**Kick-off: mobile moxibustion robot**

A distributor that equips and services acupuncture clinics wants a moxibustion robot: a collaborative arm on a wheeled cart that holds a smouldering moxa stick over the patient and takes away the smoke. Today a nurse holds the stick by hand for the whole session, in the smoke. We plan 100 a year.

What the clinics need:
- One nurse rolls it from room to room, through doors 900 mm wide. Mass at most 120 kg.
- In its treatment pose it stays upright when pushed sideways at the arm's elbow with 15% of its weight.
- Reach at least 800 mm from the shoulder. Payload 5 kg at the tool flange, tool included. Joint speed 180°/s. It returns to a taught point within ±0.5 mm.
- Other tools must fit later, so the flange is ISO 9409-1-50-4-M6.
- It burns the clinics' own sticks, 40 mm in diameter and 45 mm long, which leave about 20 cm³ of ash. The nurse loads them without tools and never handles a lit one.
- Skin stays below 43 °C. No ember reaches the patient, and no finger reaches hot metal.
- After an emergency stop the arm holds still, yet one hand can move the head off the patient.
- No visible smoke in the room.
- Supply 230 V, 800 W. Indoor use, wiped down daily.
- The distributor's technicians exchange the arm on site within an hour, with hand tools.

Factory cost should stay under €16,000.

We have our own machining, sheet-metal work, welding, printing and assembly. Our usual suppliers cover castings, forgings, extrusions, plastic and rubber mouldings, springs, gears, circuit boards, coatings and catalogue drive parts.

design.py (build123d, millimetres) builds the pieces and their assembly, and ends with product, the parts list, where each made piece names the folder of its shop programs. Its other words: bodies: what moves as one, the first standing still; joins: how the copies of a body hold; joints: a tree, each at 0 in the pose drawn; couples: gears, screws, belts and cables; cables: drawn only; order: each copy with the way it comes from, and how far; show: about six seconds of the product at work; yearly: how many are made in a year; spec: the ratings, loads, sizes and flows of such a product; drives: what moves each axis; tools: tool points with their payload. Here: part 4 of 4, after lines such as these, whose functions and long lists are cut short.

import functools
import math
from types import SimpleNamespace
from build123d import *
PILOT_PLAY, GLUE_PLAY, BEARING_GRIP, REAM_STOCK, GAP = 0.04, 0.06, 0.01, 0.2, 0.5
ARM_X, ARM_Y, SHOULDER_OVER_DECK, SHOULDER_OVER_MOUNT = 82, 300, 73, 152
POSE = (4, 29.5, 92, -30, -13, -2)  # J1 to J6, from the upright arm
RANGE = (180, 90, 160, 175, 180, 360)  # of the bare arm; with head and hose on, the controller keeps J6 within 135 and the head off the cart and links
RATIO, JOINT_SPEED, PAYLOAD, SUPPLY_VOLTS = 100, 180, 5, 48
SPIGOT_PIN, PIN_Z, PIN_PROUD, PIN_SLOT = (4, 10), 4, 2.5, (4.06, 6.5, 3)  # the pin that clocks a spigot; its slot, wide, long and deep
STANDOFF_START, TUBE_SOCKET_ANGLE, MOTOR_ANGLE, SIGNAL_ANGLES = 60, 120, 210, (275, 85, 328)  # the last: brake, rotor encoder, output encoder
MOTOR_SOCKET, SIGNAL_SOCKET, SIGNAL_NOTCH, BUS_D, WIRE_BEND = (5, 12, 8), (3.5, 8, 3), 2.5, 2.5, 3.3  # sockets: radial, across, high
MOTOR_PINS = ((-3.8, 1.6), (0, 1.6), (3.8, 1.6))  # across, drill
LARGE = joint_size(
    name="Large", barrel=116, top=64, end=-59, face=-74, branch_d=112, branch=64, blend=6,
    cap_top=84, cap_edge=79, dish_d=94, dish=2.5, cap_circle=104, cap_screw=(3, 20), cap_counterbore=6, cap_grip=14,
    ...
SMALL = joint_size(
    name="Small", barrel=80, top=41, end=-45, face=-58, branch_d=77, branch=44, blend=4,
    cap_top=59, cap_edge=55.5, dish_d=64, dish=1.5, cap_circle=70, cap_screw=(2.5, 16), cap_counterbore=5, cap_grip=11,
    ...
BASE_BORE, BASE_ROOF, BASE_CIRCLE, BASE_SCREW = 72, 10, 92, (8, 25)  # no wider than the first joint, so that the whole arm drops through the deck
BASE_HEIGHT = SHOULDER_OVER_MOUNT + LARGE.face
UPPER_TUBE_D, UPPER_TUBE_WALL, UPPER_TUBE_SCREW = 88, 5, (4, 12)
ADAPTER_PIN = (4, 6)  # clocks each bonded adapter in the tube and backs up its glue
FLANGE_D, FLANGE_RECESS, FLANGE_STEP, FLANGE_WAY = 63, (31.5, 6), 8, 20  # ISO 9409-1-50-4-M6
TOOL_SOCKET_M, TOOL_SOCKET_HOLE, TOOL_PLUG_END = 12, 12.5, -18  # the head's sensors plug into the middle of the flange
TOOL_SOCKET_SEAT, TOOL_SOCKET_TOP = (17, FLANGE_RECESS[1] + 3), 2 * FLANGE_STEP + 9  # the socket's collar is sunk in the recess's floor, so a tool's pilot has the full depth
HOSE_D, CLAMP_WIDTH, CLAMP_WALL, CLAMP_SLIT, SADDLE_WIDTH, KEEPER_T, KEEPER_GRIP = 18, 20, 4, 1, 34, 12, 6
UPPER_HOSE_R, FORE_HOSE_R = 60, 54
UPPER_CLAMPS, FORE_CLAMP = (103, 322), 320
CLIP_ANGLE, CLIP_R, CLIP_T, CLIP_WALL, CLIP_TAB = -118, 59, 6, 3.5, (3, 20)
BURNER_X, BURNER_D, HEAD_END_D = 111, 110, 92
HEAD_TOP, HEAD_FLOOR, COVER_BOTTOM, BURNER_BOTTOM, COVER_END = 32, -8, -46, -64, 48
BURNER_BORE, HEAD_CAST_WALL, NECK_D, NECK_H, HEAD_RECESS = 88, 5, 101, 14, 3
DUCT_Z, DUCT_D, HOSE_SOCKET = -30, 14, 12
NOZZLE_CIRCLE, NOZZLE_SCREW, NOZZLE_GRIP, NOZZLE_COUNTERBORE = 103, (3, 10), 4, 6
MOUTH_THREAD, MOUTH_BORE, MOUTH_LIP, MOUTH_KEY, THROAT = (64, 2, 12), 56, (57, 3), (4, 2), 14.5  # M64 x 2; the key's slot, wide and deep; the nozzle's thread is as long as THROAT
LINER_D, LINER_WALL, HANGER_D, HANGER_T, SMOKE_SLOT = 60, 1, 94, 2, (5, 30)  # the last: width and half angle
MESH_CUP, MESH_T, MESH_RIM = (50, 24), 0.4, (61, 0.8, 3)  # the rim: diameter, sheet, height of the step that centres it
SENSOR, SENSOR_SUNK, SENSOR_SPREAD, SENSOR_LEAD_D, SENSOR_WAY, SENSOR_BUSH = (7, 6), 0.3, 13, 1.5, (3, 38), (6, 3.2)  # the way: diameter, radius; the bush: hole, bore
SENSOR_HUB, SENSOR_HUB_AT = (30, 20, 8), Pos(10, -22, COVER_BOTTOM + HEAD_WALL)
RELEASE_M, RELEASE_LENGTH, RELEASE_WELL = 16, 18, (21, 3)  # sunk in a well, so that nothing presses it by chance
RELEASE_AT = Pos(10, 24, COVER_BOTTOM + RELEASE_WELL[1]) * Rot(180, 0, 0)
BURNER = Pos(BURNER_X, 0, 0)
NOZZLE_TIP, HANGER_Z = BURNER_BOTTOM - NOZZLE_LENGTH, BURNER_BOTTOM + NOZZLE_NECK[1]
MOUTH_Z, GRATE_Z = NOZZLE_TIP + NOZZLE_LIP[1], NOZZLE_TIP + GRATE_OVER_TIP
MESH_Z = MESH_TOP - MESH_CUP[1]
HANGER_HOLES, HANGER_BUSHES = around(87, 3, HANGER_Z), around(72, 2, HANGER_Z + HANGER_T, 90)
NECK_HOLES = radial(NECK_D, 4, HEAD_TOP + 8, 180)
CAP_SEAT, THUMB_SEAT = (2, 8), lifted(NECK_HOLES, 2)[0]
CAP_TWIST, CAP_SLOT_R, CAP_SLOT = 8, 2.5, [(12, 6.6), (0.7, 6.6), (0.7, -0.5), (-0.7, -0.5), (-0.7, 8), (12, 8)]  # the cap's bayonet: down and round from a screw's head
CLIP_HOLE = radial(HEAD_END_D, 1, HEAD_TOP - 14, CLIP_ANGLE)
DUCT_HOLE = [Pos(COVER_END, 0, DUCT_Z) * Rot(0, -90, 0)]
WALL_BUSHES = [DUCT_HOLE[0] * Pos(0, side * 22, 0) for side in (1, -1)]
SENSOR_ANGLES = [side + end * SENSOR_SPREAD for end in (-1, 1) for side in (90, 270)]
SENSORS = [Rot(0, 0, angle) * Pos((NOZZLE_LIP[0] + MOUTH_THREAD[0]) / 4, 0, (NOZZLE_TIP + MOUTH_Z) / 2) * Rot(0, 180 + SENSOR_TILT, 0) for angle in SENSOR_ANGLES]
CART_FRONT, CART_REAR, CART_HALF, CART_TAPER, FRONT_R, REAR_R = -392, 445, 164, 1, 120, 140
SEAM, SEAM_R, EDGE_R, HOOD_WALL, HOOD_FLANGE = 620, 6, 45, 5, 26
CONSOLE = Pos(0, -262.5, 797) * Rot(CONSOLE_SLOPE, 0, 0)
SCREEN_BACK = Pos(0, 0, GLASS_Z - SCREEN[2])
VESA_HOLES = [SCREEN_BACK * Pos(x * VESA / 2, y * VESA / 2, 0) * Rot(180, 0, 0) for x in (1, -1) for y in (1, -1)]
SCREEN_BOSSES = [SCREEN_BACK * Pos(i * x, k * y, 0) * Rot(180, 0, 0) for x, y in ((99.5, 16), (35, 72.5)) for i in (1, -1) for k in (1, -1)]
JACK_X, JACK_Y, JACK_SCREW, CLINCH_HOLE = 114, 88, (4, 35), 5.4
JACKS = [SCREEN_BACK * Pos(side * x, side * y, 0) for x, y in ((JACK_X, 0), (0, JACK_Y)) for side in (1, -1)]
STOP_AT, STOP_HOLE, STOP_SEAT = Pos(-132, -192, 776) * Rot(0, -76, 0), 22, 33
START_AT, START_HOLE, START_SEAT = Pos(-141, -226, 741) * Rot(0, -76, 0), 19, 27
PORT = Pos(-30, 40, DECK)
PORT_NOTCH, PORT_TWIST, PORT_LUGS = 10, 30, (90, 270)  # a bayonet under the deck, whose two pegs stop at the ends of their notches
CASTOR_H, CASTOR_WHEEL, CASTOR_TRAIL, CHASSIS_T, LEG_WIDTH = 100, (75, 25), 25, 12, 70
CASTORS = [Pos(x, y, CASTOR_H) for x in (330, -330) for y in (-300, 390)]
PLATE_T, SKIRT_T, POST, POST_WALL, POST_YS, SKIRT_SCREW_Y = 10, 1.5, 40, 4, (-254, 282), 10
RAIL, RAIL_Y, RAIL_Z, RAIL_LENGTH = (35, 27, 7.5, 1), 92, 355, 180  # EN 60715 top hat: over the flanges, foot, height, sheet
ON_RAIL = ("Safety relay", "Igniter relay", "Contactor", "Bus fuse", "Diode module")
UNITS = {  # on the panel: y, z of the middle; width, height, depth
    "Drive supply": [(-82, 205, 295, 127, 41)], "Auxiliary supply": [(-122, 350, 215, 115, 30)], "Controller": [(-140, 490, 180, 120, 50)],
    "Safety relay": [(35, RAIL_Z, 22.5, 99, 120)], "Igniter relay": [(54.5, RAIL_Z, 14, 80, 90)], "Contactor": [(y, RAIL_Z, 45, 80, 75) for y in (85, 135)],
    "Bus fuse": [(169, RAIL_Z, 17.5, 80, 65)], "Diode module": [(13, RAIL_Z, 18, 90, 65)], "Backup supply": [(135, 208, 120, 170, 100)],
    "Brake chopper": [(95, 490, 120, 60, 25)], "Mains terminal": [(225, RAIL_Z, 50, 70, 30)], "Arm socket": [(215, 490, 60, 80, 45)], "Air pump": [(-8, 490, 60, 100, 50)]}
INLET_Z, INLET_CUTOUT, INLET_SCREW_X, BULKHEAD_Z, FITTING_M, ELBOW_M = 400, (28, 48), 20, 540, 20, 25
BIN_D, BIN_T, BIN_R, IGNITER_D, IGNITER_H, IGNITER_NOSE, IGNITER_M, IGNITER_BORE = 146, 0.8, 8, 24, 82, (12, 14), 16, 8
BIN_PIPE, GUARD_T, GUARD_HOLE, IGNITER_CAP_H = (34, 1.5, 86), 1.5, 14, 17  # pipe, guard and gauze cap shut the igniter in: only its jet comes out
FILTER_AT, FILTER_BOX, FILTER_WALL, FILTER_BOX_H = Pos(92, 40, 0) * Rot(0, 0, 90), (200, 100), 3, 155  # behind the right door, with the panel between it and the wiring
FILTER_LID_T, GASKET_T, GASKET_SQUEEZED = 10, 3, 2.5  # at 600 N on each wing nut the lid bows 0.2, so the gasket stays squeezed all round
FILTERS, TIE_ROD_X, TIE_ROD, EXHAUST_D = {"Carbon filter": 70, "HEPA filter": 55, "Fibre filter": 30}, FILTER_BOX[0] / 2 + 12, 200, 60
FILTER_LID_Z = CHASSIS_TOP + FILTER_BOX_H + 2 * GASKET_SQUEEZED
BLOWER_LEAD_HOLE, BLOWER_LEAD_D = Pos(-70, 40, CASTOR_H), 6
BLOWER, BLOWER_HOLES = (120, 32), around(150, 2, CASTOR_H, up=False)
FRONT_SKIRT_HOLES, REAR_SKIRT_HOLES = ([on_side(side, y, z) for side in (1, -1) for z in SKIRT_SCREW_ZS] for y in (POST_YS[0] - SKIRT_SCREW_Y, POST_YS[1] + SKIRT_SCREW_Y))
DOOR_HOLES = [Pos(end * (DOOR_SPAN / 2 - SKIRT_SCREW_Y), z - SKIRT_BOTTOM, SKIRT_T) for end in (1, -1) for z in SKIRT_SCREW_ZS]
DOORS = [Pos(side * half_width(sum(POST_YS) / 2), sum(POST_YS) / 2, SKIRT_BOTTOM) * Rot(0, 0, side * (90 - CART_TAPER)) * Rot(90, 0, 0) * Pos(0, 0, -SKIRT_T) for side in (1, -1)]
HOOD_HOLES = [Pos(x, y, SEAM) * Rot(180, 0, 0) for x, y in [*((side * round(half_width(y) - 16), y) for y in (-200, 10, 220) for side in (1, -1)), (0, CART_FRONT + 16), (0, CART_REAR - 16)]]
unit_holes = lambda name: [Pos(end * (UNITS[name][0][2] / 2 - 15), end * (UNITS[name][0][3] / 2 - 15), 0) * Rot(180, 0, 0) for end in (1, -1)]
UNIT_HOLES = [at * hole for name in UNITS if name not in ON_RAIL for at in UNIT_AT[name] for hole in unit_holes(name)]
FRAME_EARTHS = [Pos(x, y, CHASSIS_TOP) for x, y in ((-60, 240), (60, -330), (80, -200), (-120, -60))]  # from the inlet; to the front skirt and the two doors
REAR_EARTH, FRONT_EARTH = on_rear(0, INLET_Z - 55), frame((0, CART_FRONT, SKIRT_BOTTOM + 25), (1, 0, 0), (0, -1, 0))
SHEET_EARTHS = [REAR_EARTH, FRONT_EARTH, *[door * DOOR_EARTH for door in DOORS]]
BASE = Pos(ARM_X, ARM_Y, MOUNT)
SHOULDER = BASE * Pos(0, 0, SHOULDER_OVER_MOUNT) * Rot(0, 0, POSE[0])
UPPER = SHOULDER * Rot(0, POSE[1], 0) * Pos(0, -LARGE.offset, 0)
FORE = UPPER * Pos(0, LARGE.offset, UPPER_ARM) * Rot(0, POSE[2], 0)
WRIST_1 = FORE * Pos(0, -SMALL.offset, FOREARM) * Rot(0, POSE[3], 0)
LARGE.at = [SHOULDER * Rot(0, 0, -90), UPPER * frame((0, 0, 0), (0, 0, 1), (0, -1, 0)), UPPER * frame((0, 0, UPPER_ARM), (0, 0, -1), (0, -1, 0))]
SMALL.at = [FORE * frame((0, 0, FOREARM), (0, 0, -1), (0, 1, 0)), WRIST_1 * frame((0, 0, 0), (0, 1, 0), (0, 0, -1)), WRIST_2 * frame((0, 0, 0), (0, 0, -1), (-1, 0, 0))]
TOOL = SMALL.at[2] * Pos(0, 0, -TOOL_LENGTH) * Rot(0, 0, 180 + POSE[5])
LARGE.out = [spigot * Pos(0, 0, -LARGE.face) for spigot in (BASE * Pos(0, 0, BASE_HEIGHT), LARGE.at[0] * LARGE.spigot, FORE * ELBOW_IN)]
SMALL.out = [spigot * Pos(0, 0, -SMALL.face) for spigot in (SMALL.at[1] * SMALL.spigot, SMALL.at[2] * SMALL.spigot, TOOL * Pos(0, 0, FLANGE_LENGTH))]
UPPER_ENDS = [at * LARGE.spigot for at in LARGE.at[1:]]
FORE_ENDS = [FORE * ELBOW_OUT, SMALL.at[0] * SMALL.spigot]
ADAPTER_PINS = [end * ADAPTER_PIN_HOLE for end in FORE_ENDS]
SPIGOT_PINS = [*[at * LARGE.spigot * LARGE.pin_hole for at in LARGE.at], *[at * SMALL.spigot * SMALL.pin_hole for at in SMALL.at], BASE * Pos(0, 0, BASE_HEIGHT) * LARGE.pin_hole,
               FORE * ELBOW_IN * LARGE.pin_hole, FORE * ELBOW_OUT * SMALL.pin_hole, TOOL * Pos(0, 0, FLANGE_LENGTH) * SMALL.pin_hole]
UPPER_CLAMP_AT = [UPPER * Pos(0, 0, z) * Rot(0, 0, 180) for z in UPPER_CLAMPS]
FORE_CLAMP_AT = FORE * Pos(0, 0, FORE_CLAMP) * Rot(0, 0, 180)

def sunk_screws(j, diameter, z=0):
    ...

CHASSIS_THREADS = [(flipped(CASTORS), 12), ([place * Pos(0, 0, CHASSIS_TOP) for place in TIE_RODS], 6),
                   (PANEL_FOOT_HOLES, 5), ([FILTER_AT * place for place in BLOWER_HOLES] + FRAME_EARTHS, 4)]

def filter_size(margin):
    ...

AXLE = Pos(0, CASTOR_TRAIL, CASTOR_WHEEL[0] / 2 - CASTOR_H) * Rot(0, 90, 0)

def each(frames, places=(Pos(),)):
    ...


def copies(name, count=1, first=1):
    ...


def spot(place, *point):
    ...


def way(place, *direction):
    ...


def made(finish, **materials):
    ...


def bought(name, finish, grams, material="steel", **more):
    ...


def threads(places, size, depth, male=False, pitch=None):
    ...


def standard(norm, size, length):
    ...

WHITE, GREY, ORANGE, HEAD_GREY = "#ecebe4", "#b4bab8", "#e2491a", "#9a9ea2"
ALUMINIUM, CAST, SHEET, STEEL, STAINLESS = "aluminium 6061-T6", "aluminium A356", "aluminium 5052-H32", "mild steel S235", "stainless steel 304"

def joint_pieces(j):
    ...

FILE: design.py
RATINGS = {
    "Drive supply": ("power supply 230 V to 48 V, 1000 W, fused, with fan", 1950), "Auxiliary supply": ("power supply 230 V to 24 V, 350 W, fused, with fan", 760),
    "Backup supply": ("uninterruptible supply 24 V 15 A with sealed lead battery 3.2 Ah, charger and fused outputs", 3800),
    "Controller": ("motion controller 24 V 25 W, with CAN bus (120 ohm terminator) and fused 24 V outputs to 10 A", 1100), "Safety relay": ("two-channel safety relay 24 V with three 8 A contacts, for 35 mm rail", 220),
    "Contactor": ("DC contactor 60 V 32 A, 24 V coil, for 35 mm rail", 380), "Brake chopper": ("brake chopper 52 V with 100 W resistor", 320),
    "Bus fuse": ("fuse holder with 25 A DC fuse, for 35 mm rail", 60), "Diode module": ("blocking diode 100 V 20 A, for 35 mm rail", 90),
    "Igniter relay": ("solid-state relay 24 V 10 A with 24 V input, for 35 mm rail", 90),
    "Arm socket": ("locking plug and socket in a wall housing, 2 poles 40 A and 3 poles 3 A", 180), "Air pump": ("diaphragm air pump 24 V 12 W, 15 l/min", 350),
    "Mains terminal": ("covered terminal block 230 V 16 A, with earth terminal", 90)}
pieces = {
    **made("dark grey paint", Chassis=STEEL, Post=STEEL, Top_plate=STEEL, Riser=STEEL, Arm_plate=STEEL),
    **made("zinc steel", Equipment_panel="galvanised steel DX51D", Screen_bar="galvanised steel DX51D"),
    **made(f"{GREY} paint", Front_skirt=SHEET, Rear_skirt=SHEET, Door=SHEET, Screen_bezel="PA12", Port_ring="PA12"),
    **made(f"{GREY} plastic", Hood="PP V0", Clamp_ring="PA12"), **made(f"{GREY} rubber", Diaphragm="silicone"), **made("black rubber", Filter_gasket="rubber EPDM", Bezel_gasket="foam", Screen_gasket="foam"),
    **made("aluminium", Filter_box="aluminium 6063-T6", Filter_lid=SHEET, Forearm_adapter=ALUMINIUM, Tool_flange=ALUMINIUM),
    **made("stainless steel", Ash_bin=STAINLESS, Bin_pipe=STAINLESS, Igniter_guard=STAINLESS, Heat_liner=STAINLESS, Liner_hanger=STAINLESS, Moxa_guide=STAINLESS, Moxa_grate=STAINLESS,
           Mouth_guard=STAINLESS),
    **made(f"{WHITE} paint", Base=ALUMINIUM, Upper_arm_tube=ALUMINIUM, Elbow=CAST, Forearm_tube=ALUMINIUM),
    **made(f"{WHITE} plastic", Upper_saddle="PA12", Upper_strap="PA12", Forearm_saddle="PA12", Forearm_strap="PA12", Hose_keeper="PA12", Wrist_clip="PA12",
           Head_cover="PA12", Head_cap="PTFE", Nozzle="PTFE", Mouth_ring="PTFE"),
    **made("#8b9291 plastic", Collar="PA12"), **made(f"{HEAD_GREY} paint", Head_body=CAST),
    **joint_pieces(LARGE), **joint_pieces(SMALL),
    **{name: bought(RATINGS[name][0], "dark grey plastic", RATINGS[name][1], "PA6") for name in ON_RAIL},
    **{name: bought(text, "zinc steel" if "supply" in name else "dark grey plastic", grams, threads=threads(unit_holes(name), 4, 8))  # two of their fixing holes are drawn
       for name, (text, grams) in RATINGS.items() if name not in ON_RAIL},
    "Rail": bought(f"top hat rail 35 x 7.5, {RAIL_LENGTH} long", "zinc steel", 60), "Rail screw": standard("ISO7380", 4, 8), "Rail nut": {"bought": "ISO4032 M4"}, "Panel shim": {"bought": "ISO7089 M5"},
    "Castor fork": bought("braked swivel castor 75 mm, M12 stem, 80 kg", "zinc steel", 330, threads=threads([Pos(0, 0, CHASSIS_T)], 12, CHASSIS_T, male=True)),
    "Castor wheel": bought("braked swivel castor 75 mm, M12 stem, 80 kg", "grey plastic", 130, "PA6"),
    "Blower": bought("centrifugal blower 120 x 32, 24 V 18 W", "black plastic", 240, "PBT-GF30"),
    # the filters are porous media in card frames with foam seals, drawn solid
    **{name: bought("{} {} x {} x {}".format(text, *filter_size(-FILTER_WALL), FILTERS[name]), finish, grams, "card") for name, text, finish, grams in (
        ("Carbon filter", "activated carbon filter", "black plastic", 570), ("HEPA filter", "HEPA H13 filter", "white plastic", 140), ("Fibre filter", "fibre pre-filter", "white plastic", 25))},
    "Hose fitting": bought("bulkhead socket M20 for 18 mm corrugated hose", "grey plastic", 12, "PA6", threads=threads([Pos()], FITTING_M, 12, True, 1.5)),
    "Hose elbow": bought("bulkhead elbow M25 for 18 mm corrugated hose", "grey plastic", 35, "PA6", threads=threads([Pos()], ELBOW_M, 14, True, 1.5)),
    "Igniter": bought("tubular ceramic hot-air igniter 24 V 150 W with air inlet, thermostat and thermal fuse", "stainless steel", 140, "stainless steel", threads=threads([Pos(0, 0, -4)], IGNITER_M, PLATE_T + 8, True, 1.5)),
    "Stop button": bought("emergency stop button 22 mm, two opening contacts, 24 V 3 A", "#b0121c plastic", 45, "PA6", threads=threads([Pos(0, 0, -1)], STOP_HOLE, 29, True, 1)),
    "Start button": bought("metal push button 19 mm with green ring light, 24 V 2 A", "stainless steel", 25, "stainless steel", threads=threads([Pos(0, 0, -1)], START_HOLE, 25, True, 1)),
    "Release button": bought("short metal push button 16 mm, one closing contact 24 V 2 A, with lead", "stainless steel", 12, "stainless steel", threads=threads([Pos(0, 0, -1)], RELEASE_M, RELEASE_LENGTH - 1, True, 1)),
    **{name: bought(f"panel nut M{size} x {pitch}", "zinc steel", high - 0.5, threads=threads([Pos(0, 0, high)], size, high, pitch=pitch)) for name, size, pitch, high in (
        ("Elbow nut", ELBOW_M, 1.5, 5), ("Igniter nut", IGNITER_M, 1.5, 6), ("Stop button nut", STOP_HOLE, 1, 4), ("Start button nut", START_HOLE, 1, 3),
        ("Release button nut", RELEASE_M, 1, 3), ("Tool socket nut", TOOL_SOCKET_M, 1, 3))},
    "Tool socket": bought("keyed M8 panel socket, 5 poles 3 A", "nickel", 8, "brass",
                          threads=threads([Pos(0, 0, TOOL_SOCKET_TOP)], TOOL_SOCKET_M, 12, True, 1) + threads([Pos(0, 0, TOOL_SOCKET_SEAT[1] + 5)], 8, 8, pitch=1)),
    "Tool plug": bought("keyed M8 plug, 5 poles 3 A, with lead", "black plastic", 6, "PA6", threads=threads([Pos(0, 0, FLANGE_RECESS[1] + 6)], 8, 6, True, 1)),
    "Mains inlet": bought("IEC C14 inlet with switch, fuse and filter, 230 V 10 A", "black plastic", 90, "PA6-GF30 V0"),
    "Touch screen": bought("open-frame touch screen 8.4 inch, 24 V 10 W", "#14181a plastic", 620, "glass", threads=threads(VESA_HOLES, 4, 8)), "VESA screw": standard("ISO4762", 4, 8),
    # From both sides the skin on the burner's axis is in view from 8 mm under the nozzle on. The controller takes the hottest and the nearest point,
    # keeps 30 mm off, and lifts the head at 43 C or when the two sides disagree.
    "Heat sensor": bought("infrared thermopile array, 8 x 8 points, 90 degree field, 3.3 V, in a knurled 7 mm sleeve with FEP lead", "brass", 1.5, "brass"),
    "Distance sensor": bought("time-of-flight distance sensor, 8 x 8 zones, 90 degree field, 3.3 V, in a knurled 7 mm sleeve with FEP lead", "brass", 1.5, "brass"),
    "Sensor hub": bought("potted converter from four I2C sockets to CAN (120 ohm terminator), 24 V 1 W, with a looped-through contact", "black plastic", 8, "PA6"),
    **{name: bought(f"silicone cable bush {SENSOR_BUSH[0]} mm for a {wall} mm wall", "black rubber", 0.15, "silicone") for name, wall in (("Hanger bush", HANGER_T), ("Wall bush", HEAD_CAST_WALL))},
    "Ash mesh": bought("rimmed stainless gauze cup {} x {}, 0.25 mm openings".format(*MESH_CUP), "stainless steel", 14, "stainless steel"),
    "Igniter cap": bought(f"stainless gauze cone {BIN_PIPE[0]} x {IGNITER_CAP_H}, 0.25 mm openings", "stainless steel", 2, "stainless steel"),
    "Nozzle screw": standard("ISO4762", *NOZZLE_SCREW), "Jack screw": standard("ISO4017", *JACK_SCREW), "Jack nut": {"bought": "ISO4032 M4"}, "Clinch nut": {"bought": "CLINCH M4"},
    "Thumb screw": bought("knurled thumb screw M3 x 8", "brass", 3.5, "brass", threads=threads([Pos()], 3, 8, male=True)),
    "Moxa stick": bought("moxa stick 40 x 45", "#6b5a3a felt", 22, "felt"),  # pressed mugwort wool, which is meant to burn
    "Panel screw": standard("ISO4762", 5, 10), "Unit screw": standard("ISO4762", 4, 8), "Blower screw": standard("ISO4762", 4, 12), "Tie rod": standard("ROD", 6, TIE_ROD),
    "Earth washer": bought("toothed lock washer M4 with ring terminal", "zinc steel", 0.15), "Earth screw": standard("ISO7380", 4, 8), "Earth nut": {"bought": "ISO4032 M4"},
    "Grommet": bought("rubber cable bush 6 mm", "black rubber", 0.15, "rubber NBR"),
    "Wing nut": {"bought": "DIN315 M6"}, "Skirt screw": standard("ISO7380", 4, 6), "Inlet screw": standard("ISO7380", 3, 8), "Inlet nut": {"bought": "ISO4032 M3"},
    "Hood insert": standard("INSERT", 4, 4), "Hood screw": standard("ISO4762", 4, 14), "Base screw": standard("ISO4762", *BASE_SCREW), "Base dowel": {"bought": "ISO2338 8x16"},
    "Tube screw": standard("ISO10642", *UPPER_TUBE_SCREW), "Adapter screw": standard("ISO10642", *SMALL.radial_screw), "Flange dowel": {"bought": "ISO2338 6x12"},
    "Flange screw": standard("ISO4762", 6, 16), "Cover screw": standard("ISO4762", 3, 10), "Head cap screw": standard("ISO4762", 3, 6), "Clip screw": standard("ISO7380", 3, 8),
    "Spigot pin": {"bought": "ISO2338 {}x{}".format(*SPIGOT_PIN)}, "Adapter pin": {"bought": "ISO2338 {}x{}".format(*ADAPTER_PIN)},
    **{name: {"bought": "TAPPING 2.9x9.5"} for name in ("Screen screw", "Port screw", "Hanger screw")}, **{name: {"bought": "TAPPING 2.9x13"} for name in ("Pinch screw", "Keeper screw")},
}
pieces["Chassis"]["threads"] = [thread for places, size in CHASSIS_THREADS for thread in threads(places, size, CHASSIS_T)]
pieces["Nozzle"]["threads"] = threads([Pos(0, 0, MOUTH_Z + THROAT)], MOUTH_THREAD[0], THROAT, pitch=MOUTH_THREAD[1])
pieces["Mouth ring"]["threads"] = threads([Pos(0, 0, MOUTH_Z + MOUTH_THREAD[2])], MOUTH_THREAD[0], MOUTH_THREAD[2], True, MOUTH_THREAD[1])
pieces["Filter lid"]["threads"] = threads([Pos(0, 0, FILTER_LID_T)], FITTING_M, FILTER_LID_T, pitch=1.5)
# The metal threads of arm and head, the castors' stems and the tie rods go in with medium threadlocker.

# ---- the six axes: module size, its number in that size, the link with its housing, the link with its output
LINKS = ["cart", "shoulder", "upper arm", "forearm", "wrist 1", "wrist 2", "tool"]
AXES = [SimpleNamespace(name=f"J{k + 1}", j=j, k=k % 3, at=j.at[k % 3], out=j.out[k % 3], housed=LINKS[k + (k < 2)], driven=LINKS[k + (k >= 2)])
        for k, j in enumerate([LARGE] * 3 + [SMALL] * 3)]
AXIS_WAYS = [way(SHOULDER, 0, 0, 1), *[way(UPPER, 0, 1, 0)] * 3, way(WRIST_1, 0, 0, 1), way(TOOL, 0, 0, 1)]
PER_JOINT = {"bearing outer": 2, "bearing inner": 2, "plate screw": 4, "brake screw": 3, "rotor encoder screw": 2, "output encoder screw": 2, "lower standoff": 3,
             "upper standoff": 3, "encoder shim": 3, "support screw": 3, "harness socket": 2, "signal socket": 3, "cap screw": 4}
TURNING = ["rotor shaft", "magnet ring", "bearing inner", "wave generator", "brake disc", "rotor encoder ring", "rotor nut"]
OUTPUT = ["flexspline", "output seal", "output dowel", "output flange", "cable tube", "wire sleeve", "output screw", "joint screw", "gap band", "output encoder ring", "tube bearing inner", "tube nut"]


def of(axis, *names):
    """The copies of these pieces in one joint."""
    count = lambda name: {**PER_JOINT, "joint screw": axis.j.screws, "reducer screw": axis.j.bolts, "output screw": axis.j.bolts}.get(name, 1)
    return [copy for name in names for copy in copies(f"{axis.j.name} {name}", count(name), axis.k * count(name) + 1)]


def clamp_copies(k):
    band = ["Upper", "Upper", "Forearm"][k]
    return [f"{band} saddle-{k % 2 + 1}", f"{band} strap-{k % 2 + 1}", f"Hose keeper-{k + 1}"], copies("Pinch screw", 2, 2 * k + 1), copies("Keeper screw", 2, 2 * k + 1)


bodies = {link: [] for link in LINKS}
bodies["upper arm"] += ["Upper arm tube-1", *copies("Tube screw", 16), *copies("Collar", 2), *sum(clamp_copies(0) + clamp_copies(1), [])]
bodies["forearm"] += ["Elbow-1", "Forearm tube-1", *copies("Forearm adapter", 2), *copies("Adapter pin", 2), *copies("Adapter screw", 12), *copies("Small gap band", 2, 4), *sum(clamp_copies(2), [])]
bodies["forearm"] += copies("Spigot pin", 2, 8)
bodies["tool"] += [f"{name}-1" for name in ("Tool flange", "Tool socket", "Tool socket nut", "Tool plug", "Flange dowel", "Head body", "Head cover", "Release button", "Release button nut", "Sensor hub",
                                            "Liner hanger", "Heat liner", "Moxa guide", "Moxa grate", "Moxa stick", "Head cap", "Thumb screw", "Ash mesh", "Nozzle", "Mouth ring", "Mouth guard", "Wrist clip", "Clip screw")]
SENSOR_COPIES = copies("Heat sensor", 2) + copies("Distance sensor", 2)
bodies["tool"] += copies("Flange screw", 4) + copies("Cover screw", 4) + copies("Hanger screw", 3) + copies("Nozzle screw", 3) + copies("Head cap screw", 3) + ["Spigot pin-10"]
bodies["tool"] += SENSOR_COPIES + copies("Hanger bush", 2) + copies("Wall bush", 2)
joins = [
    *[[post, plate, "weld"] for post in copies("Post", 4) for plate in ("Chassis-1", "Top plate-1")], ["Riser-1", "Top plate-1", "weld"], ["Riser-1", "Arm plate-1", "weld"],  # MIG
    *[[f"{a}-1", f"{b}-1", "weld"] for a, b in (("Heat liner", "Liner hanger"), ("Moxa guide", "Liner hanger"), ("Moxa grate", "Moxa guide"),
                                                ("Bin pipe", "Ash bin"), ("Igniter guard", "Bin pipe"), ("Igniter cap", "Igniter guard"))],  # TIG
    *[[insert, "Hood-1", "press"] for insert in copies("Hood insert", len(HOOD_HOLES))],  # knurled, and melted in
    *[[pin, "Arm plate-1", "press"] for pin in copies("Base dowel", 2)], ["Flange dowel-1", "Tool flange-1", "press"],  # these dowels and the pins below are m6 in H7, drawn at their nominal size
    *[[pin, piece, "press"] for pin, piece in zip(copies("Spigot pin", 10), [*copies("Large housing", 3), *copies("Small housing", 3), "Base-1", "Elbow-1", "Elbow-1", "Tool flange-1"])],
    *[[f"Adapter pin-{k}", f"Forearm adapter-{k}", "press"] for k in (1, 2)],
    ["Moxa stick-1", "Moxa grate-1", "rests"], ["Mouth guard-1", "Mouth ring-1", "snap"], *[[unit, "Rail-1", "snap"] for name in ON_RAIL for unit in copies(name, len(UNITS[name]))],
    ["Port ring-1", "Hood-1", "snap"],  # its bayonet keeps it down when the head is drawn out, and its detents keep the bayonet shut
    *[[sensor, "Nozzle-1", "press"] for sensor in SENSOR_COPIES],  # knurled, and drawn at their nominal size
    *[[f"{name} bush-{k}", piece, "press"] for name, piece in (("Hanger", "Liner hanger-1"), ("Wall", "Head body-1")) for k in (1, 2)],
    *[[nut, "Screen bar-1", "press"] for nut in copies("Clinch nut", len(JACKS))], ["Grommet-1", "Chassis-1", "press"], ["Ash bin-1", "Top plate-1", "rests"],
    ["Sensor hub-1", "Head cover-1", "glue"], ["Screen gasket-1", "Screen bezel-1", "glue"], ["Bezel gasket-1", "Screen bezel-1", "glue"],  # the foam is self-adhesive
    *[[f"Forearm adapter-{k}", "Forearm tube-1", "glue"] for k in (1, 2)], *[[f"Small gap band-{k + 3}", f"Forearm adapter-{k}", "press"] for k in (1, 2)],
    *[[half, "Forearm tube-1" if k == 2 else "Upper arm tube-1", "clamp"] for k in range(3) for half in clamp_copies(k)[0][:2]],
]
joints, couples, drives = [], [], []
for n, axis in enumerate(AXES):
    rotor, fixed = f"{axis.name} rotor", [name.split(" ", 1)[1] for name in joint_pieces(axis.j) if name.split(" ", 1)[1] not in TURNING + OUTPUT]
    bodies[axis.housed] += of(axis, *fixed) + [f"Spigot pin-{n + 1}"]
    bodies[axis.driven] += of(axis, *OUTPUT)
    bodies[rotor] = of(axis, *TURNING)
    joints += [{"name": axis.name, "type": "hinge", "on": LINKS[n], "moves": LINKS[n + 1], "at": spot(axis.at), "axis": AXIS_WAYS[n], "range": [-RANGE[n] - POSE[n], RANGE[n] - POSE[n]]},
               {"name": rotor, "type": "hinge", "on": axis.housed, "moves": rotor, "at": spot(axis.at), "axis": AXIS_WAYS[n]}]
    couples.append({"follows": rotor, "drive": axis.name, "ratio": RATIO if n < 2 else -RATIO, "between": of(axis, "wave generator", "flexspline"), "unit": True})
    drives.append({"joint": axis.name, "by": of(axis, "stator", "magnet ring"), "rated": axis.j.rated, "peak": axis.j.peak, "speed": JOINT_SPEED, "brake": True})
    joins += [[copy, *of(axis, onto), how] for name, onto, how in (
        ("stator", "housing", "glue"), ("shaft seal", "housing", "press"), ("magnet ring", "rotor shaft", "glue"), ("bearing inner", "rotor shaft", "press"),
        ("output seal", "flexspline", "press"), ("output dowel", "output flange", "press"), ("cable tube", "output flange", "press"), ("wire sleeve", "cable tube", "glue"),
        ("lead bush", "motor plate", "press"), ("gap band", "output flange", "press"), ("harness socket", "drive board", "solder"), ("motor socket", "drive board", "solder"),
        ("signal socket", "drive board", "solder"), ("harness tie", "support plate", "snap")) for copy in of(axis, name)]
for k, place in enumerate(CASTORS, 1):  # the castors swivel too, and their pedals lock both motions
    bodies[f"wheel {k}"] = [f"Castor wheel-{k}"]
    joints.append({"name": f"wheel {k}", "type": "hinge", "on": "cart", "moves": f"wheel {k}", "at": spot(place * AXLE), "axis": [1, 0, 0], "holds_by": [f"Castor fork-{k}", f"Castor wheel-{k}"]})


# ---- cables
def on(body, place, *points):
    return [(body, (place * Pos(*point)).position) for point in points]


def lead(d, finish, *corners):
    """A cable along straight runs from corner to corner, each (body, point), with round bends."""
    runs = [(b - a).normalized() for (_, a), (_, b) in zip(corners, corners[1:])]
    through = [(*corners[0], runs[0])]
    for (body, point), before, after in zip(corners[1:], runs, runs[1:]):
        back = WIRE_BEND * d * math.tan(math.radians(before.get_angle(after)) / 2)
        through += [(body, point - before * back, before), (body, point + after * back, after)] if back > 0.3 else [(body, point, after)]
    through += [(*corners[-1], runs[-1])] * ((corners[-1][1] - through[-1][1]).length > 0.05)
    return {"d": d, "finish": finish, "through": [[body, [round(v, 2) for v in point], [round(v, 4) for v in run]] for body, point, run in through]}


def down_the_branch(axis, wire, j=None):
    """From the socket on the board, over its rim, past the motor plate and out along the branch. The wire is 0, 1 or 2: plus, minus or bus, in the gauge of size j."""
    own, lane = axis.j, (j or axis.j).lanes[wire]
    x, y, z = (own.plate_d + own.rear_bore) / 4 - 0.4, (-own.way_y - 1.25, -own.way_y + 1.25, own.way_y)[wire], own.board_top + own.harness_socket[2] / 2
    return on(axis.housed, axis.at, (own.harness_mouth, lane, z), (own.harness_rise, lane, z), (x, y, own.plate_top + 1), (x, y, 0), (own.branch + own.spigot_length + 20, y, 0))


def through_the_tube(axis, y):
    """From the socket on the board, through the tie, over the edge of the cable tube and down through the joint, where it twists."""
    j = axis.j
    return on(axis.housed, axis.at * Rot(0, 0, TUBE_SOCKET_ANGLE), (j.harness_foot.X, y, j.harness_foot.Z), (j.harness_bend.X, y, j.harness_bend.Z), (j.harness_bend.X, y, j.plate_z))


def into_the_branch(axis, wire):
    """The way from a branch's mouth to the socket on the board, for a wire that comes out of the tube of the joint before."""
    j = axis.j
    return on(axis.housed, axis.at, (j.branch + j.spigot_length + 10, j.lanes[wire], 0), (j.branch + j.spigot_length - 3, j.lanes[wire], 0)) + down_the_branch(axis, wire)[-2::-1]


def motor_lead(axis, k):
    """Phase k (-1, 0 or 1): through the bush in the motor plate, up the board's notch, and down into the socket."""
    j, d = axis.j, axis.j.motor_lead_d
    x, y = (-0.3 * d, 0.52 * d * k) if k else (0.6 * d, 0)
    rim, pin, top = j.board_d / 2 - d, j.motor_socket[0] * Pos(0, MOTOR_PINS[k + 1][0], MOTOR_SOCKET[2]), j.board_top + MOTOR_SOCKET[2] + WIRE_BEND * d
    return (on(axis.housed, axis.at * Rot(0, 0, MOTOR_ANGLE), (j.motor_lead_r + x - 0.5, y, j.plate_z - GAP), (j.motor_lead_r + x, y, j.plate_top + 4))
            + on(axis.housed, axis.at * Rot(0, 0, j.motor_notch), (rim, 1.05 * d * k, j.board_z - 3), (rim, 1.05 * d * k, top))
            + on(axis.housed, axis.at * pin, (0, 0, WIRE_BEND * d), (0, 0, 0)))


def signal_lead(axis, k, z, y=0):
    """From the brake (0) or the rotor encoder (1) at height z, up the board's notch and into the socket."""
    j = axis.j
    rim, mouth, level = j.board_d / 2 - 1.1, (j.signal_sockets[k] * Pos(SIGNAL_SOCKET[0] / 2, 0, 0)).position, j.board_top + 2
    return on(axis.housed, axis.at * Rot(0, 0, SIGNAL_ANGLES[k]), (j.brake[0] / 2, y, z), (rim, y, z), (rim, y, level), (math.hypot(mouth.X, mouth.Y), y, level))


def front(name, y=0, z=0, k=0):
    """A terminal on the front of a unit."""
    at_y, at_z, _, _, deep = UNITS[name][k]
    return (-deep, at_y + y, at_z + z)


def jumper(d, finish, a, b, x, *between):
    """A lead in the cabinet: out of one terminal to the plane x, across, and into the other."""
    return lead(d, finish, *on("cart", Pos(), a, (x, *a[1:]), *between, (x, *b[1:]), b))


def from_unit(d, finish, a, x, *onward):
    return lead(d, finish, *on("cart", Pos(), a, (x, *a[1:]), *onward))


# Rails: 230 V 10 A from the inlet (switch, fuse, filter) to the mains terminal, which feeds both supplies; frame and rear skirt are earthed from the inlet,
# front skirt and doors from the frame.
# 48 V 21 A from the drive supply through both contactors, past the brake chopper and through a 25 A fuse to the arm's socket, and from there chained through J1 to J6.
# The controller plans every move within 20 A, and within 800 W from the mains for the whole robot: the bridges step the volts down, so a motor's holding or peak current is not drawn from this rail.
# The power wires are FEP, 2.5 mm2 as far as J4; each small board has a 10 A fuse at its inlet, and 0.75 mm2 go on from it. The contacts are latched into the plugs after threading.
# 24 V 14 A from the auxiliary supply through the backup supply to the controller, which feeds safety relay, screen, start button, blower and air pump, and with 2 A the bus cable:
# that one (24 V and CAN) keeps the boards' logic, the encoders and, through the tool socket and the hub, the head's four sensors alive whatever the 48 V do.
# The CAN pair ends in 120 ohm in the controller and in the hub; the drive boards between them only loop it through.
# Each drive board runs its motor (three phases), releases its brake (the power rail, pulsed to 24 V), and reads both encoders (3.3 V).
# If the mains fail, the battery feeds the contactors' inlet through a diode: the controller lifts the head clear at low speed, and parks.
# The stop button opens both channels of the safety relay: the contactors drop, the drives lose their power and the brakes close. Nothing feeds the power rail past the contactors.
# While the release button under the head is held up, it puts the bus cable's 24 V on a core of its own, which goes back through J6, J5 and J4 and through a diode straight to each wrist brake (0.4 A in all).
# The hand that presses it swings the head up off the patient, with no firmware in the way. A second diode on each board keeps it off the power rail, and J1 to J3 stay braked.
# The igniter's 24 V 6.3 A come from the auxiliary supply through the safety relay's third contact and the igniter relay, in series. The controller closes that relay only while
# the encoders show the nozzle in the port and the air pump runs; the head stays there until pump and blower have cooled cap and guard, and after each stick until the burner is cold. In the cabinet each pair is drawn as one cable
J1, J2, J3, J4, J5, J6 = AXES
cables = []
for wire, colour in enumerate(("red", "black", "blue")):
    big, thin = (BUS_D, BUS_D) if colour == "blue" else (LARGE.wire_d, SMALL.wire_d)
    finish, y, lane, level, plug = f"{colour} rubber", LARGE.lanes[wire], SMALL.lanes[wire], SEAM - 40, front("Arm socket", 0, 20 - 4 * wire)
    cables += [
        lead(big, finish, *on("cart", Pos(), plug, (-70 - y, *plug[1:]), (-70 - y, ARM_Y + y, level), (ARM_X, ARM_Y + y, level)), *on("cart", BASE, (0, y, BASE_HEIGHT + 30)), *through_the_tube(J1, y)[::-1]),
        lead(big, finish, *into_the_branch(J1, wire)[::-1], *through_the_tube(J2, y)[::-1]),
        lead(big, finish, *down_the_branch(J2, wire), *down_the_branch(J3, wire)[::-1]),
        lead(big, finish, *through_the_tube(J3, y), *on("forearm", FORE, (-y, -95, 0), (-y, -35, 0), (-y, 0, 45)), *down_the_branch(J4, wire, LARGE)[::-1]),
        lead(thin, finish, *through_the_tube(J4, lane), *into_the_branch(J5, wire)),
        lead(thin, finish, *through_the_tube(J5, lane), *into_the_branch(J6, wire))]
cables.append(lead(BUS_D, "grey rubber", *through_the_tube(J6, 0), *on("tool", TOOL, (0, 0, 65), (0, 0, TOOL_SOCKET_TOP))))
(hub_long, _, hub_high), hub, over_duct = SENSOR_HUB, SENSOR_HUB_AT.position, TOOL_PLUG_END + 2
cables += [  # with loops, so that the cover can be lowered to reach the hub's plugs
    lead(BUS_D, "grey rubber", *on("tool", TOOL, (0, -6, over_duct - 1), (0, hub.Y, over_duct - 1), (-28, hub.Y, over_duct - 1), (-28, hub.Y, hub.Z + 4), (hub.X - hub_long / 2, hub.Y, hub.Z + 4))),
    lead(SENSOR_LEAD_D, "yellow rubber", *on("tool", TOOL * RELEASE_AT, (0, 0, -RELEASE_LENGTH), (0, 0, -RELEASE_LENGTH - 7)), *on("tool", TOOL, (hub.X + 3, hub.Y, over_duct - 2), (hub.X + 3, hub.Y, hub.Z + hub_high)))]
for k, angle in enumerate(SENSOR_ANGLES):  # up the air gap round the liner, through two bushes, and to the hub: the far pair over the duct
    near, lane, way_r = k % 2, (SENSOR_LEAD_D + 0.05) * (k // 2 - 0.5), SENSOR_WAY[1]
    up, wall = HANGER_BUSHES[near].position.Y + lane, WALL_BUSHES[near].position.Y + lane
    onward = [(41, wall, DUCT_Z), (32, wall, hub.Z + 4), (hub.X + hub_long / 2, wall, hub.Z + 4)] if near else [
        (41, wall, DUCT_Z), (41, wall, over_duct + lane), (41, hub.Y + 6 - lane, over_duct + lane), (hub.X + 10 - lane, hub.Y + 6 - lane, over_duct + lane), (hub.X + 10 - lane, hub.Y + 6 - lane, hub.Z + hub_high)]
    cables.append(lead(SENSOR_LEAD_D, "white plastic", *on("tool", TOOL * BURNER * Rot(0, 0, angle), (way_r, 0, MOUTH_Z + 3.5), (way_r, 0, MOUTH_Z + THROAT + 8)),
                       *on("tool", TOOL, (BURNER_X, up, HANGER_Z - 10), (BURNER_X, up, DUCT_Z), (85, up, DUCT_Z), (64, wall, DUCT_Z), *onward)))

for axis in AXES:
    j = axis.j
    output_r = math.hypot(*tuple(j.signal_sockets[2].position)[:2])
    cables += [
        *[lead(j.motor_lead_d, f"{colour} rubber", *motor_lead(axis, k)) for k, colour in enumerate(("yellow", "red", "blue"), -1)],
        *[lead(1.1, f"{colour} rubber", *signal_lead(axis, 0, j.plate_top + 5, y)) for colour, y in (("red", 0.6), ("black", -0.6))],
        lead(0.5, "white plastic", *signal_lead(axis, 1, j.brake_top + 1)),
        lead(0.3, "white plastic", *on(axis.housed, axis.at * Rot(0, 0, SIGNAL_ANGLES[2]), (j.output_head_d / 2, 0, j.support_z - 1), (output_r - SIGNAL_SOCKET[0] / 2, 0, j.board_top + 2.3)))]
igniter_foot, lead_hole = (PORT.position.X, PORT.position.Y, SEAM - PLATE_T - 12), tuple(BLOWER_LEAD_HOLE.position)[:2]
stop_end, start_end, screen_end = spot(STOP_AT, 0, 0, -30), spot(START_AT, 0, 0, -26), spot(CONSOLE * SCREEN_BACK, -60, 45, 0)
cables += [
    from_unit(7, "black rubber", front("Mains terminal", 12, 20), -90, (-90, 320, INLET_Z), (0, 350, INLET_Z), (0, CART_REAR - 45, INLET_Z)),
    jumper(6, "black rubber", front("Mains terminal", -12, -20), front("Drive supply", 130, -35), -112),
    jumper(5, "black rubber", front("Mains terminal", -12, 20), front("Auxiliary supply", 60, -35), -128),
    lead(3, "#9acd32 rubber", *on("cart", Pos(), (-8, CART_REAR - 45, INLET_Z - 12), (-8, CART_REAR - 70, INLET_Z - 12), (-60, 300, 300), spot(FRAME_EARTHS[0], 0, 0, 80), spot(FRAME_EARTHS[0], 0, 0, 2))),
    lead(3, "#9acd32 rubber", *on("cart", Pos(), (0, CART_REAR - 45, INLET_Z - 16), (0, CART_REAR - 65, INLET_Z - 16), spot(REAR_EARTH, 0, 0, -65), spot(REAR_EARTH, 0, 0, -8))),
    *[lead(3, "#9acd32 rubber", *on("cart", Pos(), spot(stud, 0, 0, 2), spot(stud, 0, 0, 150), spot(sheet * Pos(0, 125, -35)), spot(sheet, 0, 0, -35), spot(sheet, 0, 0, -8)))
      for stud, sheet in zip(FRAME_EARTHS[1:], SHEET_EARTHS[1:])],
    jumper(6, "red rubber", front("Drive supply", 130, 40), front("Contactor", 0, -25), -105),
    jumper(6, "red rubber", front("Contactor", 0, 25), front("Contactor", 0, -25, 1), -105),
    jumper(6, "red rubber", front("Contactor", 0, 25, 1), front("Brake chopper", -30, 0), -105),
    jumper(6, "red rubber", front("Brake chopper", 30, 0), front("Bus fuse", 0, 25), -95),
    jumper(6, "red rubber", front("Bus fuse", 0, -25), front("Arm socket", 0, -20), -105),
    jumper(4, "blue rubber", front("Controller", 70, 40), front("Arm socket", -18, 0), -75),
    jumper(4, "grey rubber", front("Auxiliary supply", 0, -30), front("Backup supply", -40, 20), -120),
    jumper(4, "grey rubber", front("Backup supply", -40, 45), front("Controller", 0, -40), -134),
    jumper(5, "red rubber", front("Backup supply", -40, 70), front("Diode module", 0, -30), -140),
    jumper(5, "red rubber", front("Diode module", 0, -10), front("Contactor", 12, -25), -140),
    jumper(4, "grey rubber", front("Controller", 70, -15), front("Air pump", 0, 30), -70),
    from_unit(8, "white rubber", front("Air pump", 0, -20), -105, (-105, igniter_foot[1], 555), (*igniter_foot[:2], 555), igniter_foot),
    jumper(4, "grey rubber", front("Controller", 70, -40), front("Safety relay", 0, 35), -142),
    jumper(4, "yellow rubber", front("Safety relay", 0, -10), front("Contactor", -10, 0), -142),
    jumper(4, "yellow rubber", front("Safety relay", 0, -35), front("Contactor", -10, 0, 1), -150),
    from_unit(4, "yellow rubber", front("Safety relay", 0, 12), -150, (-135, -120, 560), (-75, -150, 690), (-75, *stop_end[1:]), stop_end),
    from_unit(4, "grey rubber", front("Controller", -40, 40), -85, (-85, -180, 660), (-90, *start_end[1:]), start_end),
    from_unit(5, "grey rubber", front("Controller", -10, 40), -72, (-60, -150, 640), spot(CONSOLE, -60, 45, -70), screen_end),
    jumper(4, "red rubber", front("Auxiliary supply", 90, -10), front("Safety relay", -7, -28), -148),
    jumper(4, "red rubber", front("Safety relay", 0, 24), front("Igniter relay", 0, -28), -134),
    jumper(4, "grey rubber", front("Controller", 55, -50), front("Igniter relay", 0, 30), -105, (-105, UNITS["Igniter relay"][0][0], 440)),
    from_unit(4, "red rubber", front("Igniter relay", 0, 14), -148, (-120, igniter_foot[1], igniter_foot[2] + 3), (igniter_foot[0] - IGNITER_M / 2, igniter_foot[1], igniter_foot[2] + 3)),
    from_unit(4, "grey rubber", front("Controller", 35, -15), -135, (-135, -10, 280), (*lead_hole, 200), (*lead_hole, CASTOR_H - 16), spot(FILTER_AT * Rot(0, 0, 120), BLOWER[0] / 2, 0, CASTOR_H - 16)),
]

# The smoke hose, corrugated polyamide, from the cart's rear to the head. Its ribs aren't drawn
HOSE = [  # body, frame, point, direction
    ("cart", Pos(), (0, CART_REAR + 30, BULKHEAD_Z + 18), (0, 0, 1)), ("cart", Pos(), (0, CART_REAR + 30, BULKHEAD_Z + 45), (0, 0, 1)),
    ("cart", Pos(), (-92, 478, 765), (-2, -3, 9)), ("shoulder", Pos(), (-109, 330, 858), (0, -9, 4)), ("shoulder", Pos(), (-88, 200, 918), (5, -7, 3)),
    ("shoulder", Pos(), (-10, 160, 931), (10, 0, 0)),
    *[("upper arm", UPPER, (-UPPER_HOSE_R, 0, UPPER_CLAMPS[0] + end * CLAMP_WIDTH / 2), (0, 0, 1)) for end in (-1, 1)], ("upper arm", UPPER, (-55, 0, 215), (0, 0, 1)),
    *[("upper arm", UPPER, (-UPPER_HOSE_R, 0, UPPER_CLAMPS[1] + end * CLAMP_WIDTH / 2), (0, 0, 1)) for end in (-1, 1)],
    ("upper arm", UPPER, (-105, 20, 432), (-3, 3, 9)), ("upper arm", UPPER, (-93, 88, 512), (5, 7, 4)),
    ("forearm", FORE, (-86, 0, -5), (2, 1, 9)), ("forearm", FORE, (-52, 0, 155), (0, 0, 1)),
    *[("forearm", FORE, (-FORE_HOSE_R, 0, FORE_CLAMP + end * CLAMP_WIDTH / 2), (0, 0, 1)) for end in (-1, 1)],
    ("forearm", FORE, (-107, -35, 408), (-5, -5, 6)), ("wrist 2", TOOL, (18, -30, 190), (4, -8, -4)), ("wrist 2", TOOL, (20, -68, 110), (-4, 0, -9)),
    ("tool", TOOL * Rot(0, 0, CLIP_ANGLE), (CLIP_R, 0, HEAD_TOP - CLIP_T / 2), (0, -1, -7)), ("tool", TOOL, (-65, -42, 0), (-9, 5, 1)),
    ("tool", TOOL, (-113, -4, -4), (-5, 5, -7)), ("tool", TOOL, (-85, 2, DUCT_Z - 4), (10, 0, 0)),
    ("tool", TOOL, (-HEAD_END_D / 2 - 2, 0, DUCT_Z), (1, 0, 0)), ("tool", TOOL, (HOSE_SOCKET - HEAD_END_D / 2, 0, DUCT_Z), (1, 0, 0))]
cables += [{"d": HOSE_D, "finish": "#a3a49e plastic", "through": [[body, spot(place, *point), way(place, *Vector(run).normalized())] for body, place, point, run in HOSE]},
           lead(HOSE_D, "#a3a49e plastic", *on("cart", Pos(), (0, CART_REAR, BULKHEAD_Z), (0, 370, BULKHEAD_Z), (FILTER_AT.position.X, 270, BULKHEAD_Z),
                                                *[spot(FILTER_AT, 0, 0, z) for z in (BULKHEAD_Z, FILTER_LID_Z + FILTER_LID_T + 8)]))]


# ---- order of assembly
def put(names, place=None, side=1, travel=40, **more):
    """One step: the copies come from the +z (or -z) side of place."""
    step = {"put": [names] if isinstance(names, str) else names, **more}
    return step if place is None else {**step, "from": way(place, 0, 0, side), "travel": travel}


def one_by_one(names, places, travel=30, **more):
    return [put(name, place, 1, travel, **more) for name, place in zip(names, places)]


def built_aside(name, steps, place, side=1, travel=60):
    return [{"group": name, "steps": steps}, put(f"@{name}", place, side, travel)]


def pinned(name, *numbers):
    """A piece, and the pins in its spigots."""
    return [put(name), *[put(f"Spigot pin-{k}", SPIGOT_PINS[k - 1], 1, 15) for k in numbers]]


def module_steps(axis):
    """Both bearings are pressed on the rotor by their inner rings, and slide into their seats. Nothing that wears is bonded in: two ring nuts undo the stack."""
    at, (outer, inner) = axis.at, (of(axis, name) for name in ("bearing outer", "bearing inner"))
    top, bottom = (lambda *names, side=side: put(of(axis, *names), at, side, 130) for side in (1, -1))
    rotor = [put(of(axis, "rotor shaft")), top("magnet ring"), put([outer[0], inner[0]], at, -1, 60), put([outer[1], inner[1]], at, 1, 60)]
    output = [put(of(axis, "output flange")), top("output dowel"), top("cable tube"), top("wire sleeve")]  # an anvil in the flange's cup takes the press, and stops the dowel
    support = [put(of(axis, "support plate")), top("tube bearing outer", "tube bearing inner"), bottom("output encoder head"), top("output encoder screw"), top("harness tie")]
    return [
        *pinned(of(axis, "housing"), AXES.index(axis) + 1), top("stator"), *built_aside(f"{axis.name} rotor", rotor, at, 1, 130),
        top("wave washer"), top("motor plate"), top("lead bush"), top("plate screw"), bottom("shaft seal"),
        bottom("reducer case", "flexspline", "wave generator"), bottom("reducer screw"), bottom("output seal"),
        *built_aside(f"{axis.name} output", output, at, -1, 140), bottom("output screw"),
        top("brake", "brake disc"), top("brake screw"), top("rotor encoder ring"), top("rotor nut"), top("rotor encoder head"), top("rotor encoder screw"), top("lower standoff"),
        *built_aside(f"{axis.name} board", [put(of(axis, "drive board")), top("harness socket", "motor socket", "signal socket")], at), top("upper standoff"), top("output encoder ring"), top("encoder shim"),
        *built_aside(f"{axis.name} support", support, at), top("support screw"), top("tube nut")]


def joint_screws(axis):
    return one_by_one(of(axis, "joint screw"), each([axis.out], sunk_screws(axis.j, axis.j.head_d, axis.j.face))) + [put(of(axis, "gap band"), in_place="opened")]  # it waits on the barrel, and is rolled down over the screws


def cap_steps(axis):
    return built_aside(f"{axis.name} cap", [put(of(axis, "cap")), put(of(axis, "cap ring"), axis.at, -1)], axis.at) + [put(of(axis, "cap screw"), axis.at)]


def earthed(name, k):
    """A skirt or door, with its earth stud."""
    stud = SHEET_EARTHS[k]
    return [put(name), put(f"Earth screw-{k + 5}", stud), put(f"Earth washer-{k + 5}", stud, -1), put(f"Earth nut-{k + 1}", stud, -1)]


def clamp_steps(k, place):
    (saddle, strap, keeper), pinch, held = clamp_copies(k)
    out = place * Rot(0, 90, 0)
    return [put(saddle, out, 1, 60), put(strap, out, -1, 60), put(pinch, out, -1), put(keeper, out), put(held, out)]


UP, RIGHT, REAR = Pos(), Rot(0, 90, 0), Rot(-90, 0, 0)
outward = lambda at: [math.copysign(100, at.X), 0, 0] if abs(at.X) > 1 else [0, math.copysign(100, at.Y), 0]
tube_screws, adapter_screws = each(UPPER_ENDS, sunk_screws(LARGE, UPPER_TUBE_D)), each(FORE_ENDS, sunk_screws(SMALL, SMALL.cup_d))
arm_steps = [
    *pinned("Base-1", 7), *built_aside("J1", module_steps(J1), UP), *joint_screws(J1), *built_aside("J2", module_steps(J2), J2.at), *joint_screws(J2),
    put("Upper arm tube-1", UPPER), *one_by_one(copies("Tube screw", 8), tube_screws), put("Collar-1", UPPER, 1, 320), put("Collar-2", UPPER, 1, 60),
    *built_aside("J3", module_steps(J3), UPPER), *one_by_one(copies("Tube screw", 8, 9), tube_screws[8:], aside={"Collar-2": way(UPPER, 0, 0, -40)}),
    *built_aside("elbow", pinned("Elbow-1", 8, 9), J3.at, -1), *joint_screws(J3),
    *built_aside("forearm tube", [put("Forearm tube-1"), put("Forearm adapter-1", FORE, -1), put("Forearm adapter-2", FORE), *one_by_one(copies("Adapter pin", 2), ADAPTER_PINS, 15)], FORE),
    *built_aside("J4", module_steps(J4), FORE), *one_by_one(copies("Adapter screw", 12), adapter_screws), put(copies("Small gap band", 2, 4), in_place="opened"),
    *built_aside("J5", module_steps(J5), J4.at, -1), *joint_screws(J4), *built_aside("J6", module_steps(J6), J5.at, -1), *joint_screws(J5),
    *built_aside("tool flange", [*pinned("Tool flange-1", 10), put("Tool socket-1", TOOL, -1), put("Tool socket nut-1", TOOL, 1, 50)], TOOL, -1), *joint_screws(J6), *[step for axis in AXES for step in cap_steps(axis)]]
order = [
    put("Chassis-1"), put(copies("Post", 4), UP), put("Top plate-1", UP), put("Riser-1", UP), put("Arm plate-1", UP),
    *[put([f"Castor fork-{k}", f"Castor wheel-{k}"], UP, -1) for k in range(1, 5)], put("Blower-1", UP, -1), put(copies("Blower screw", 2), UP, -1),
    put("Grommet-1", UP), put("Igniter-1", UP), put("Igniter nut-1", UP, -1), put("Equipment panel-1", RIGHT, 1, 200), put(copies("Panel screw", 2), UP),
    put(copies("Panel shim", 2), RIGHT), put(copies("Panel screw", 2, 3), UP, -1), put("Rail-1", RIGHT, -1), put(copies("Rail screw", 2), RIGHT, -1), put(copies("Rail nut", 2), RIGHT),
    put([copy for name in UNITS for copy in copies(name, len(UNITS[name]))], RIGHT, -1, 200), put(copies("Unit screw", len(UNIT_HOLES)), RIGHT),
    put(copies("Earth washer", 4), UP), put(copies("Earth screw", 4), UP), put("Filter gasket-1", RIGHT, 1, 200),
    *built_aside("filters", [put("Filter box-1"), *[put(f"{name}-1", UP, 1, 220) for name in FILTERS]], RIGHT, 1, 200), put("Filter gasket-2", RIGHT, 1, 200),
    *built_aside("filter lid", [put("Filter lid-1"), put("Hose fitting-1", UP)], UP, 1, 30),
    put(copies("Tie rod", 2), UP, -1, 250), put(copies("Wing nut", 2), UP),
    put(copies("Base dowel", 2), UP),
    *built_aside("hood", [
        put("Hood-1"), put(copies("Hood insert", len(HOOD_HOLES)), UP, -1), put("Bezel gasket-1", CONSOLE), put("Screen bezel-1", CONSOLE), put("Screen gasket-1", CONSOLE, -1), put("Touch screen-1", CONSOLE, -1, 60),
        *built_aside("screen bar", [put("Screen bar-1"), put(copies("Clinch nut", 4), CONSOLE)], CONSOLE, -1, 40), put(copies("Screen screw", len(SCREEN_BOSSES)) + copies("VESA screw", 4), CONSOLE, -1),
        put(copies("Jack nut", 4), CONSOLE, -1), put(copies("Jack screw", 4), CONSOLE, -1), put("Stop button-1", STOP_AT), put("Stop button nut-1", STOP_AT, -1, 25), put("Start button-1", START_AT), put("Start button nut-1", START_AT, -1, 25)], UP, 1, 220),
    *[put(name, path=[[0, 0, -40], outward(place.position)]) for name, place in zip(copies("Hood screw", len(HOOD_HOLES)), HOOD_HOLES)],
    *built_aside("ash bin", [put("Ash bin-1"), put("Bin pipe-1", UP, 1, 200), put("Igniter guard-1", UP, 1, 100), put("Igniter cap-1", UP, 1, 100)], UP, 1, 200),
    {"group": "port", "steps": [put("Port ring-1"), put("Diaphragm-1", UP, -1), put("Clamp ring-1", UP, -1), put(copies("Port screw", 4), UP, -1)]},
    put("@port", UP, turn={"at": spot(PORT), "axis": [0, 0, 1], "angle": -PORT_TWIST}),
    *built_aside("arm", arm_steps, UP, 1, 100), put(copies("Base screw", 4), UP, -1, 150),
    put("Flange dowel-1", TOOL, -1), put("Head body-1", TOOL, -1), put(copies("Flange screw", 4), TOOL, -1), put("Tool plug-1", TOOL, -1), put(copies("Wall bush", 2), TOOL * DUCT_HOLE[0], 1, 10),
    *built_aside("nozzle", [
        put("Nozzle-1"), *one_by_one(SENSOR_COPIES, each([TOOL * BURNER], SENSORS), 15),
        *built_aside("burner", [put("Liner hanger-1"), put("Moxa guide-1", TOOL, 1, 100), put("Moxa grate-1", TOOL, -1), put("Heat liner-1", TOOL, -1, 100), put(copies("Hanger bush", 2), TOOL)], TOOL, 1, 100),
        put(copies("Hanger screw", 3), TOOL)], TOOL, -1, 110), put(copies("Nozzle screw", 3), TOOL, -1),
    *built_aside("head cover", [put("Head cover-1"), put("Release button-1", TOOL, -1), put("Release button nut-1", TOOL), put("Sensor hub-1", TOOL)], TOOL, -1), put(copies("Cover screw", 4), TOOL, -1, 50),
    *built_aside("mouth", [put("Mouth ring-1"), put("Mouth guard-1", TOOL, -1), put("Ash mesh-1", TOOL)], TOOL, -1),
    *one_by_one(copies("Head cap screw", 3), each([TOOL * BURNER], NECK_HOLES[1:]), 10), put("Moxa stick-1", TOOL, 1, 180),
    put("Head cap-1", TOOL, turn={"at": spot(TOOL * BURNER), "axis": way(TOOL, 0, 0, 1), "angle": -CAP_TWIST}), put("Thumb screw-1", TOOL * BURNER * THUMB_SEAT, 1, 10),
    put("Wrist clip-1", TOOL * CLIP_HOLE[0]), put("Clip screw-1", TOOL * CLIP_HOLE[0]),
    *[step for k, place in enumerate([*UPPER_CLAMP_AT, FORE_CLAMP_AT]) for step in clamp_steps(k, place)],
    *built_aside("front skirt", earthed("Front skirt-1", 1), REAR, -1, 150),
    *built_aside("rear skirt", [*earthed("Rear skirt-1", 0), put("Mains inlet-1", REAR, 1, 60), put(copies("Inlet screw", 2), REAR), put(copies("Inlet nut", 2), REAR, -1), put("Hose elbow-1", REAR),
                                put("Elbow nut-1", REAR, -1)], REAR, 1, 200),
    *[step for k, door in enumerate(DOORS, 1) for step in built_aside(f"door {k}", earthed(f"Door-{k}", k + 1), door)],
    *one_by_one(copies("Skirt screw", 16), FRONT_SKIRT_HOLES + REAR_SKIRT_HOLES + each(DOORS, DOOR_HOLES)),
]

product = {
    "name": "Moxibustion therapy robot", "yearly": 100, "pieces": pieces, "bodies": bodies, "joins": joins, "joints": joints, "couples": couples, "drives": drives,
    "tools": [{"on": "Tool flange-1", "at": spot(TOOL), "payload_kg": PAYLOAD}],
    "cables": cables, "order": order,
    "show": [
        {"move": {"J1": -20, "J2": 12, "J3": -14, "J4": 2, "J5": 13, "J6": 25}, "seconds": 1.2},
        {"move": {"J2": 8, "J3": -17, "J4": 9}, "seconds": 0.5}, {"move": {"J2": 12, "J3": -14, "J4": 2}, "seconds": 0.5},
        {"move": {"J1": -10, "J2": 22, "J3": -31, "J4": 9, "J6": 10}, "seconds": 0.8}, {"move": {"J1": 2, "J2": 12, "J3": -14, "J4": 2, "J6": -10}, "seconds": 0.8},
        {"move": {"J1": 20, "J2": -72, "J3": 18, "J4": 54, "J5": -10, "J6": -40}, "seconds": 1.6}, {"move": {f"J{k}": 0 for k in range(1, 7)}, "seconds": 1.2}],
    "spec": {"grams": 100000, "volts": 230, "watts": 800,  # the arm's 24 kg, and estimates of 2 kg for the head and 74 kg for the loaded cart
             "hot": {"Moxa grate-1": 500, "Ash mesh-1": 250, "Heat liner-1": 150, "Igniter-1": 600},  # estimates: under the ember, the walls that it warms, and the igniter's tip
             "flows": [{"of": "air", "bar": 0.005, "in": spot(TOOL * BURNER, 0, 0, MESH_Z + 3), "out": spot(TOOL, HOSE_SOCKET - HEAD_END_D / 2 - 3, 0, DUCT_Z), "bore": 4}],  # from behind the gauze, by the hanger's slots
             "mates": [["Tool flange-1", "PCD 50"], ["Base-1", f"PCD {BASE_CIRCLE}"]]},
}
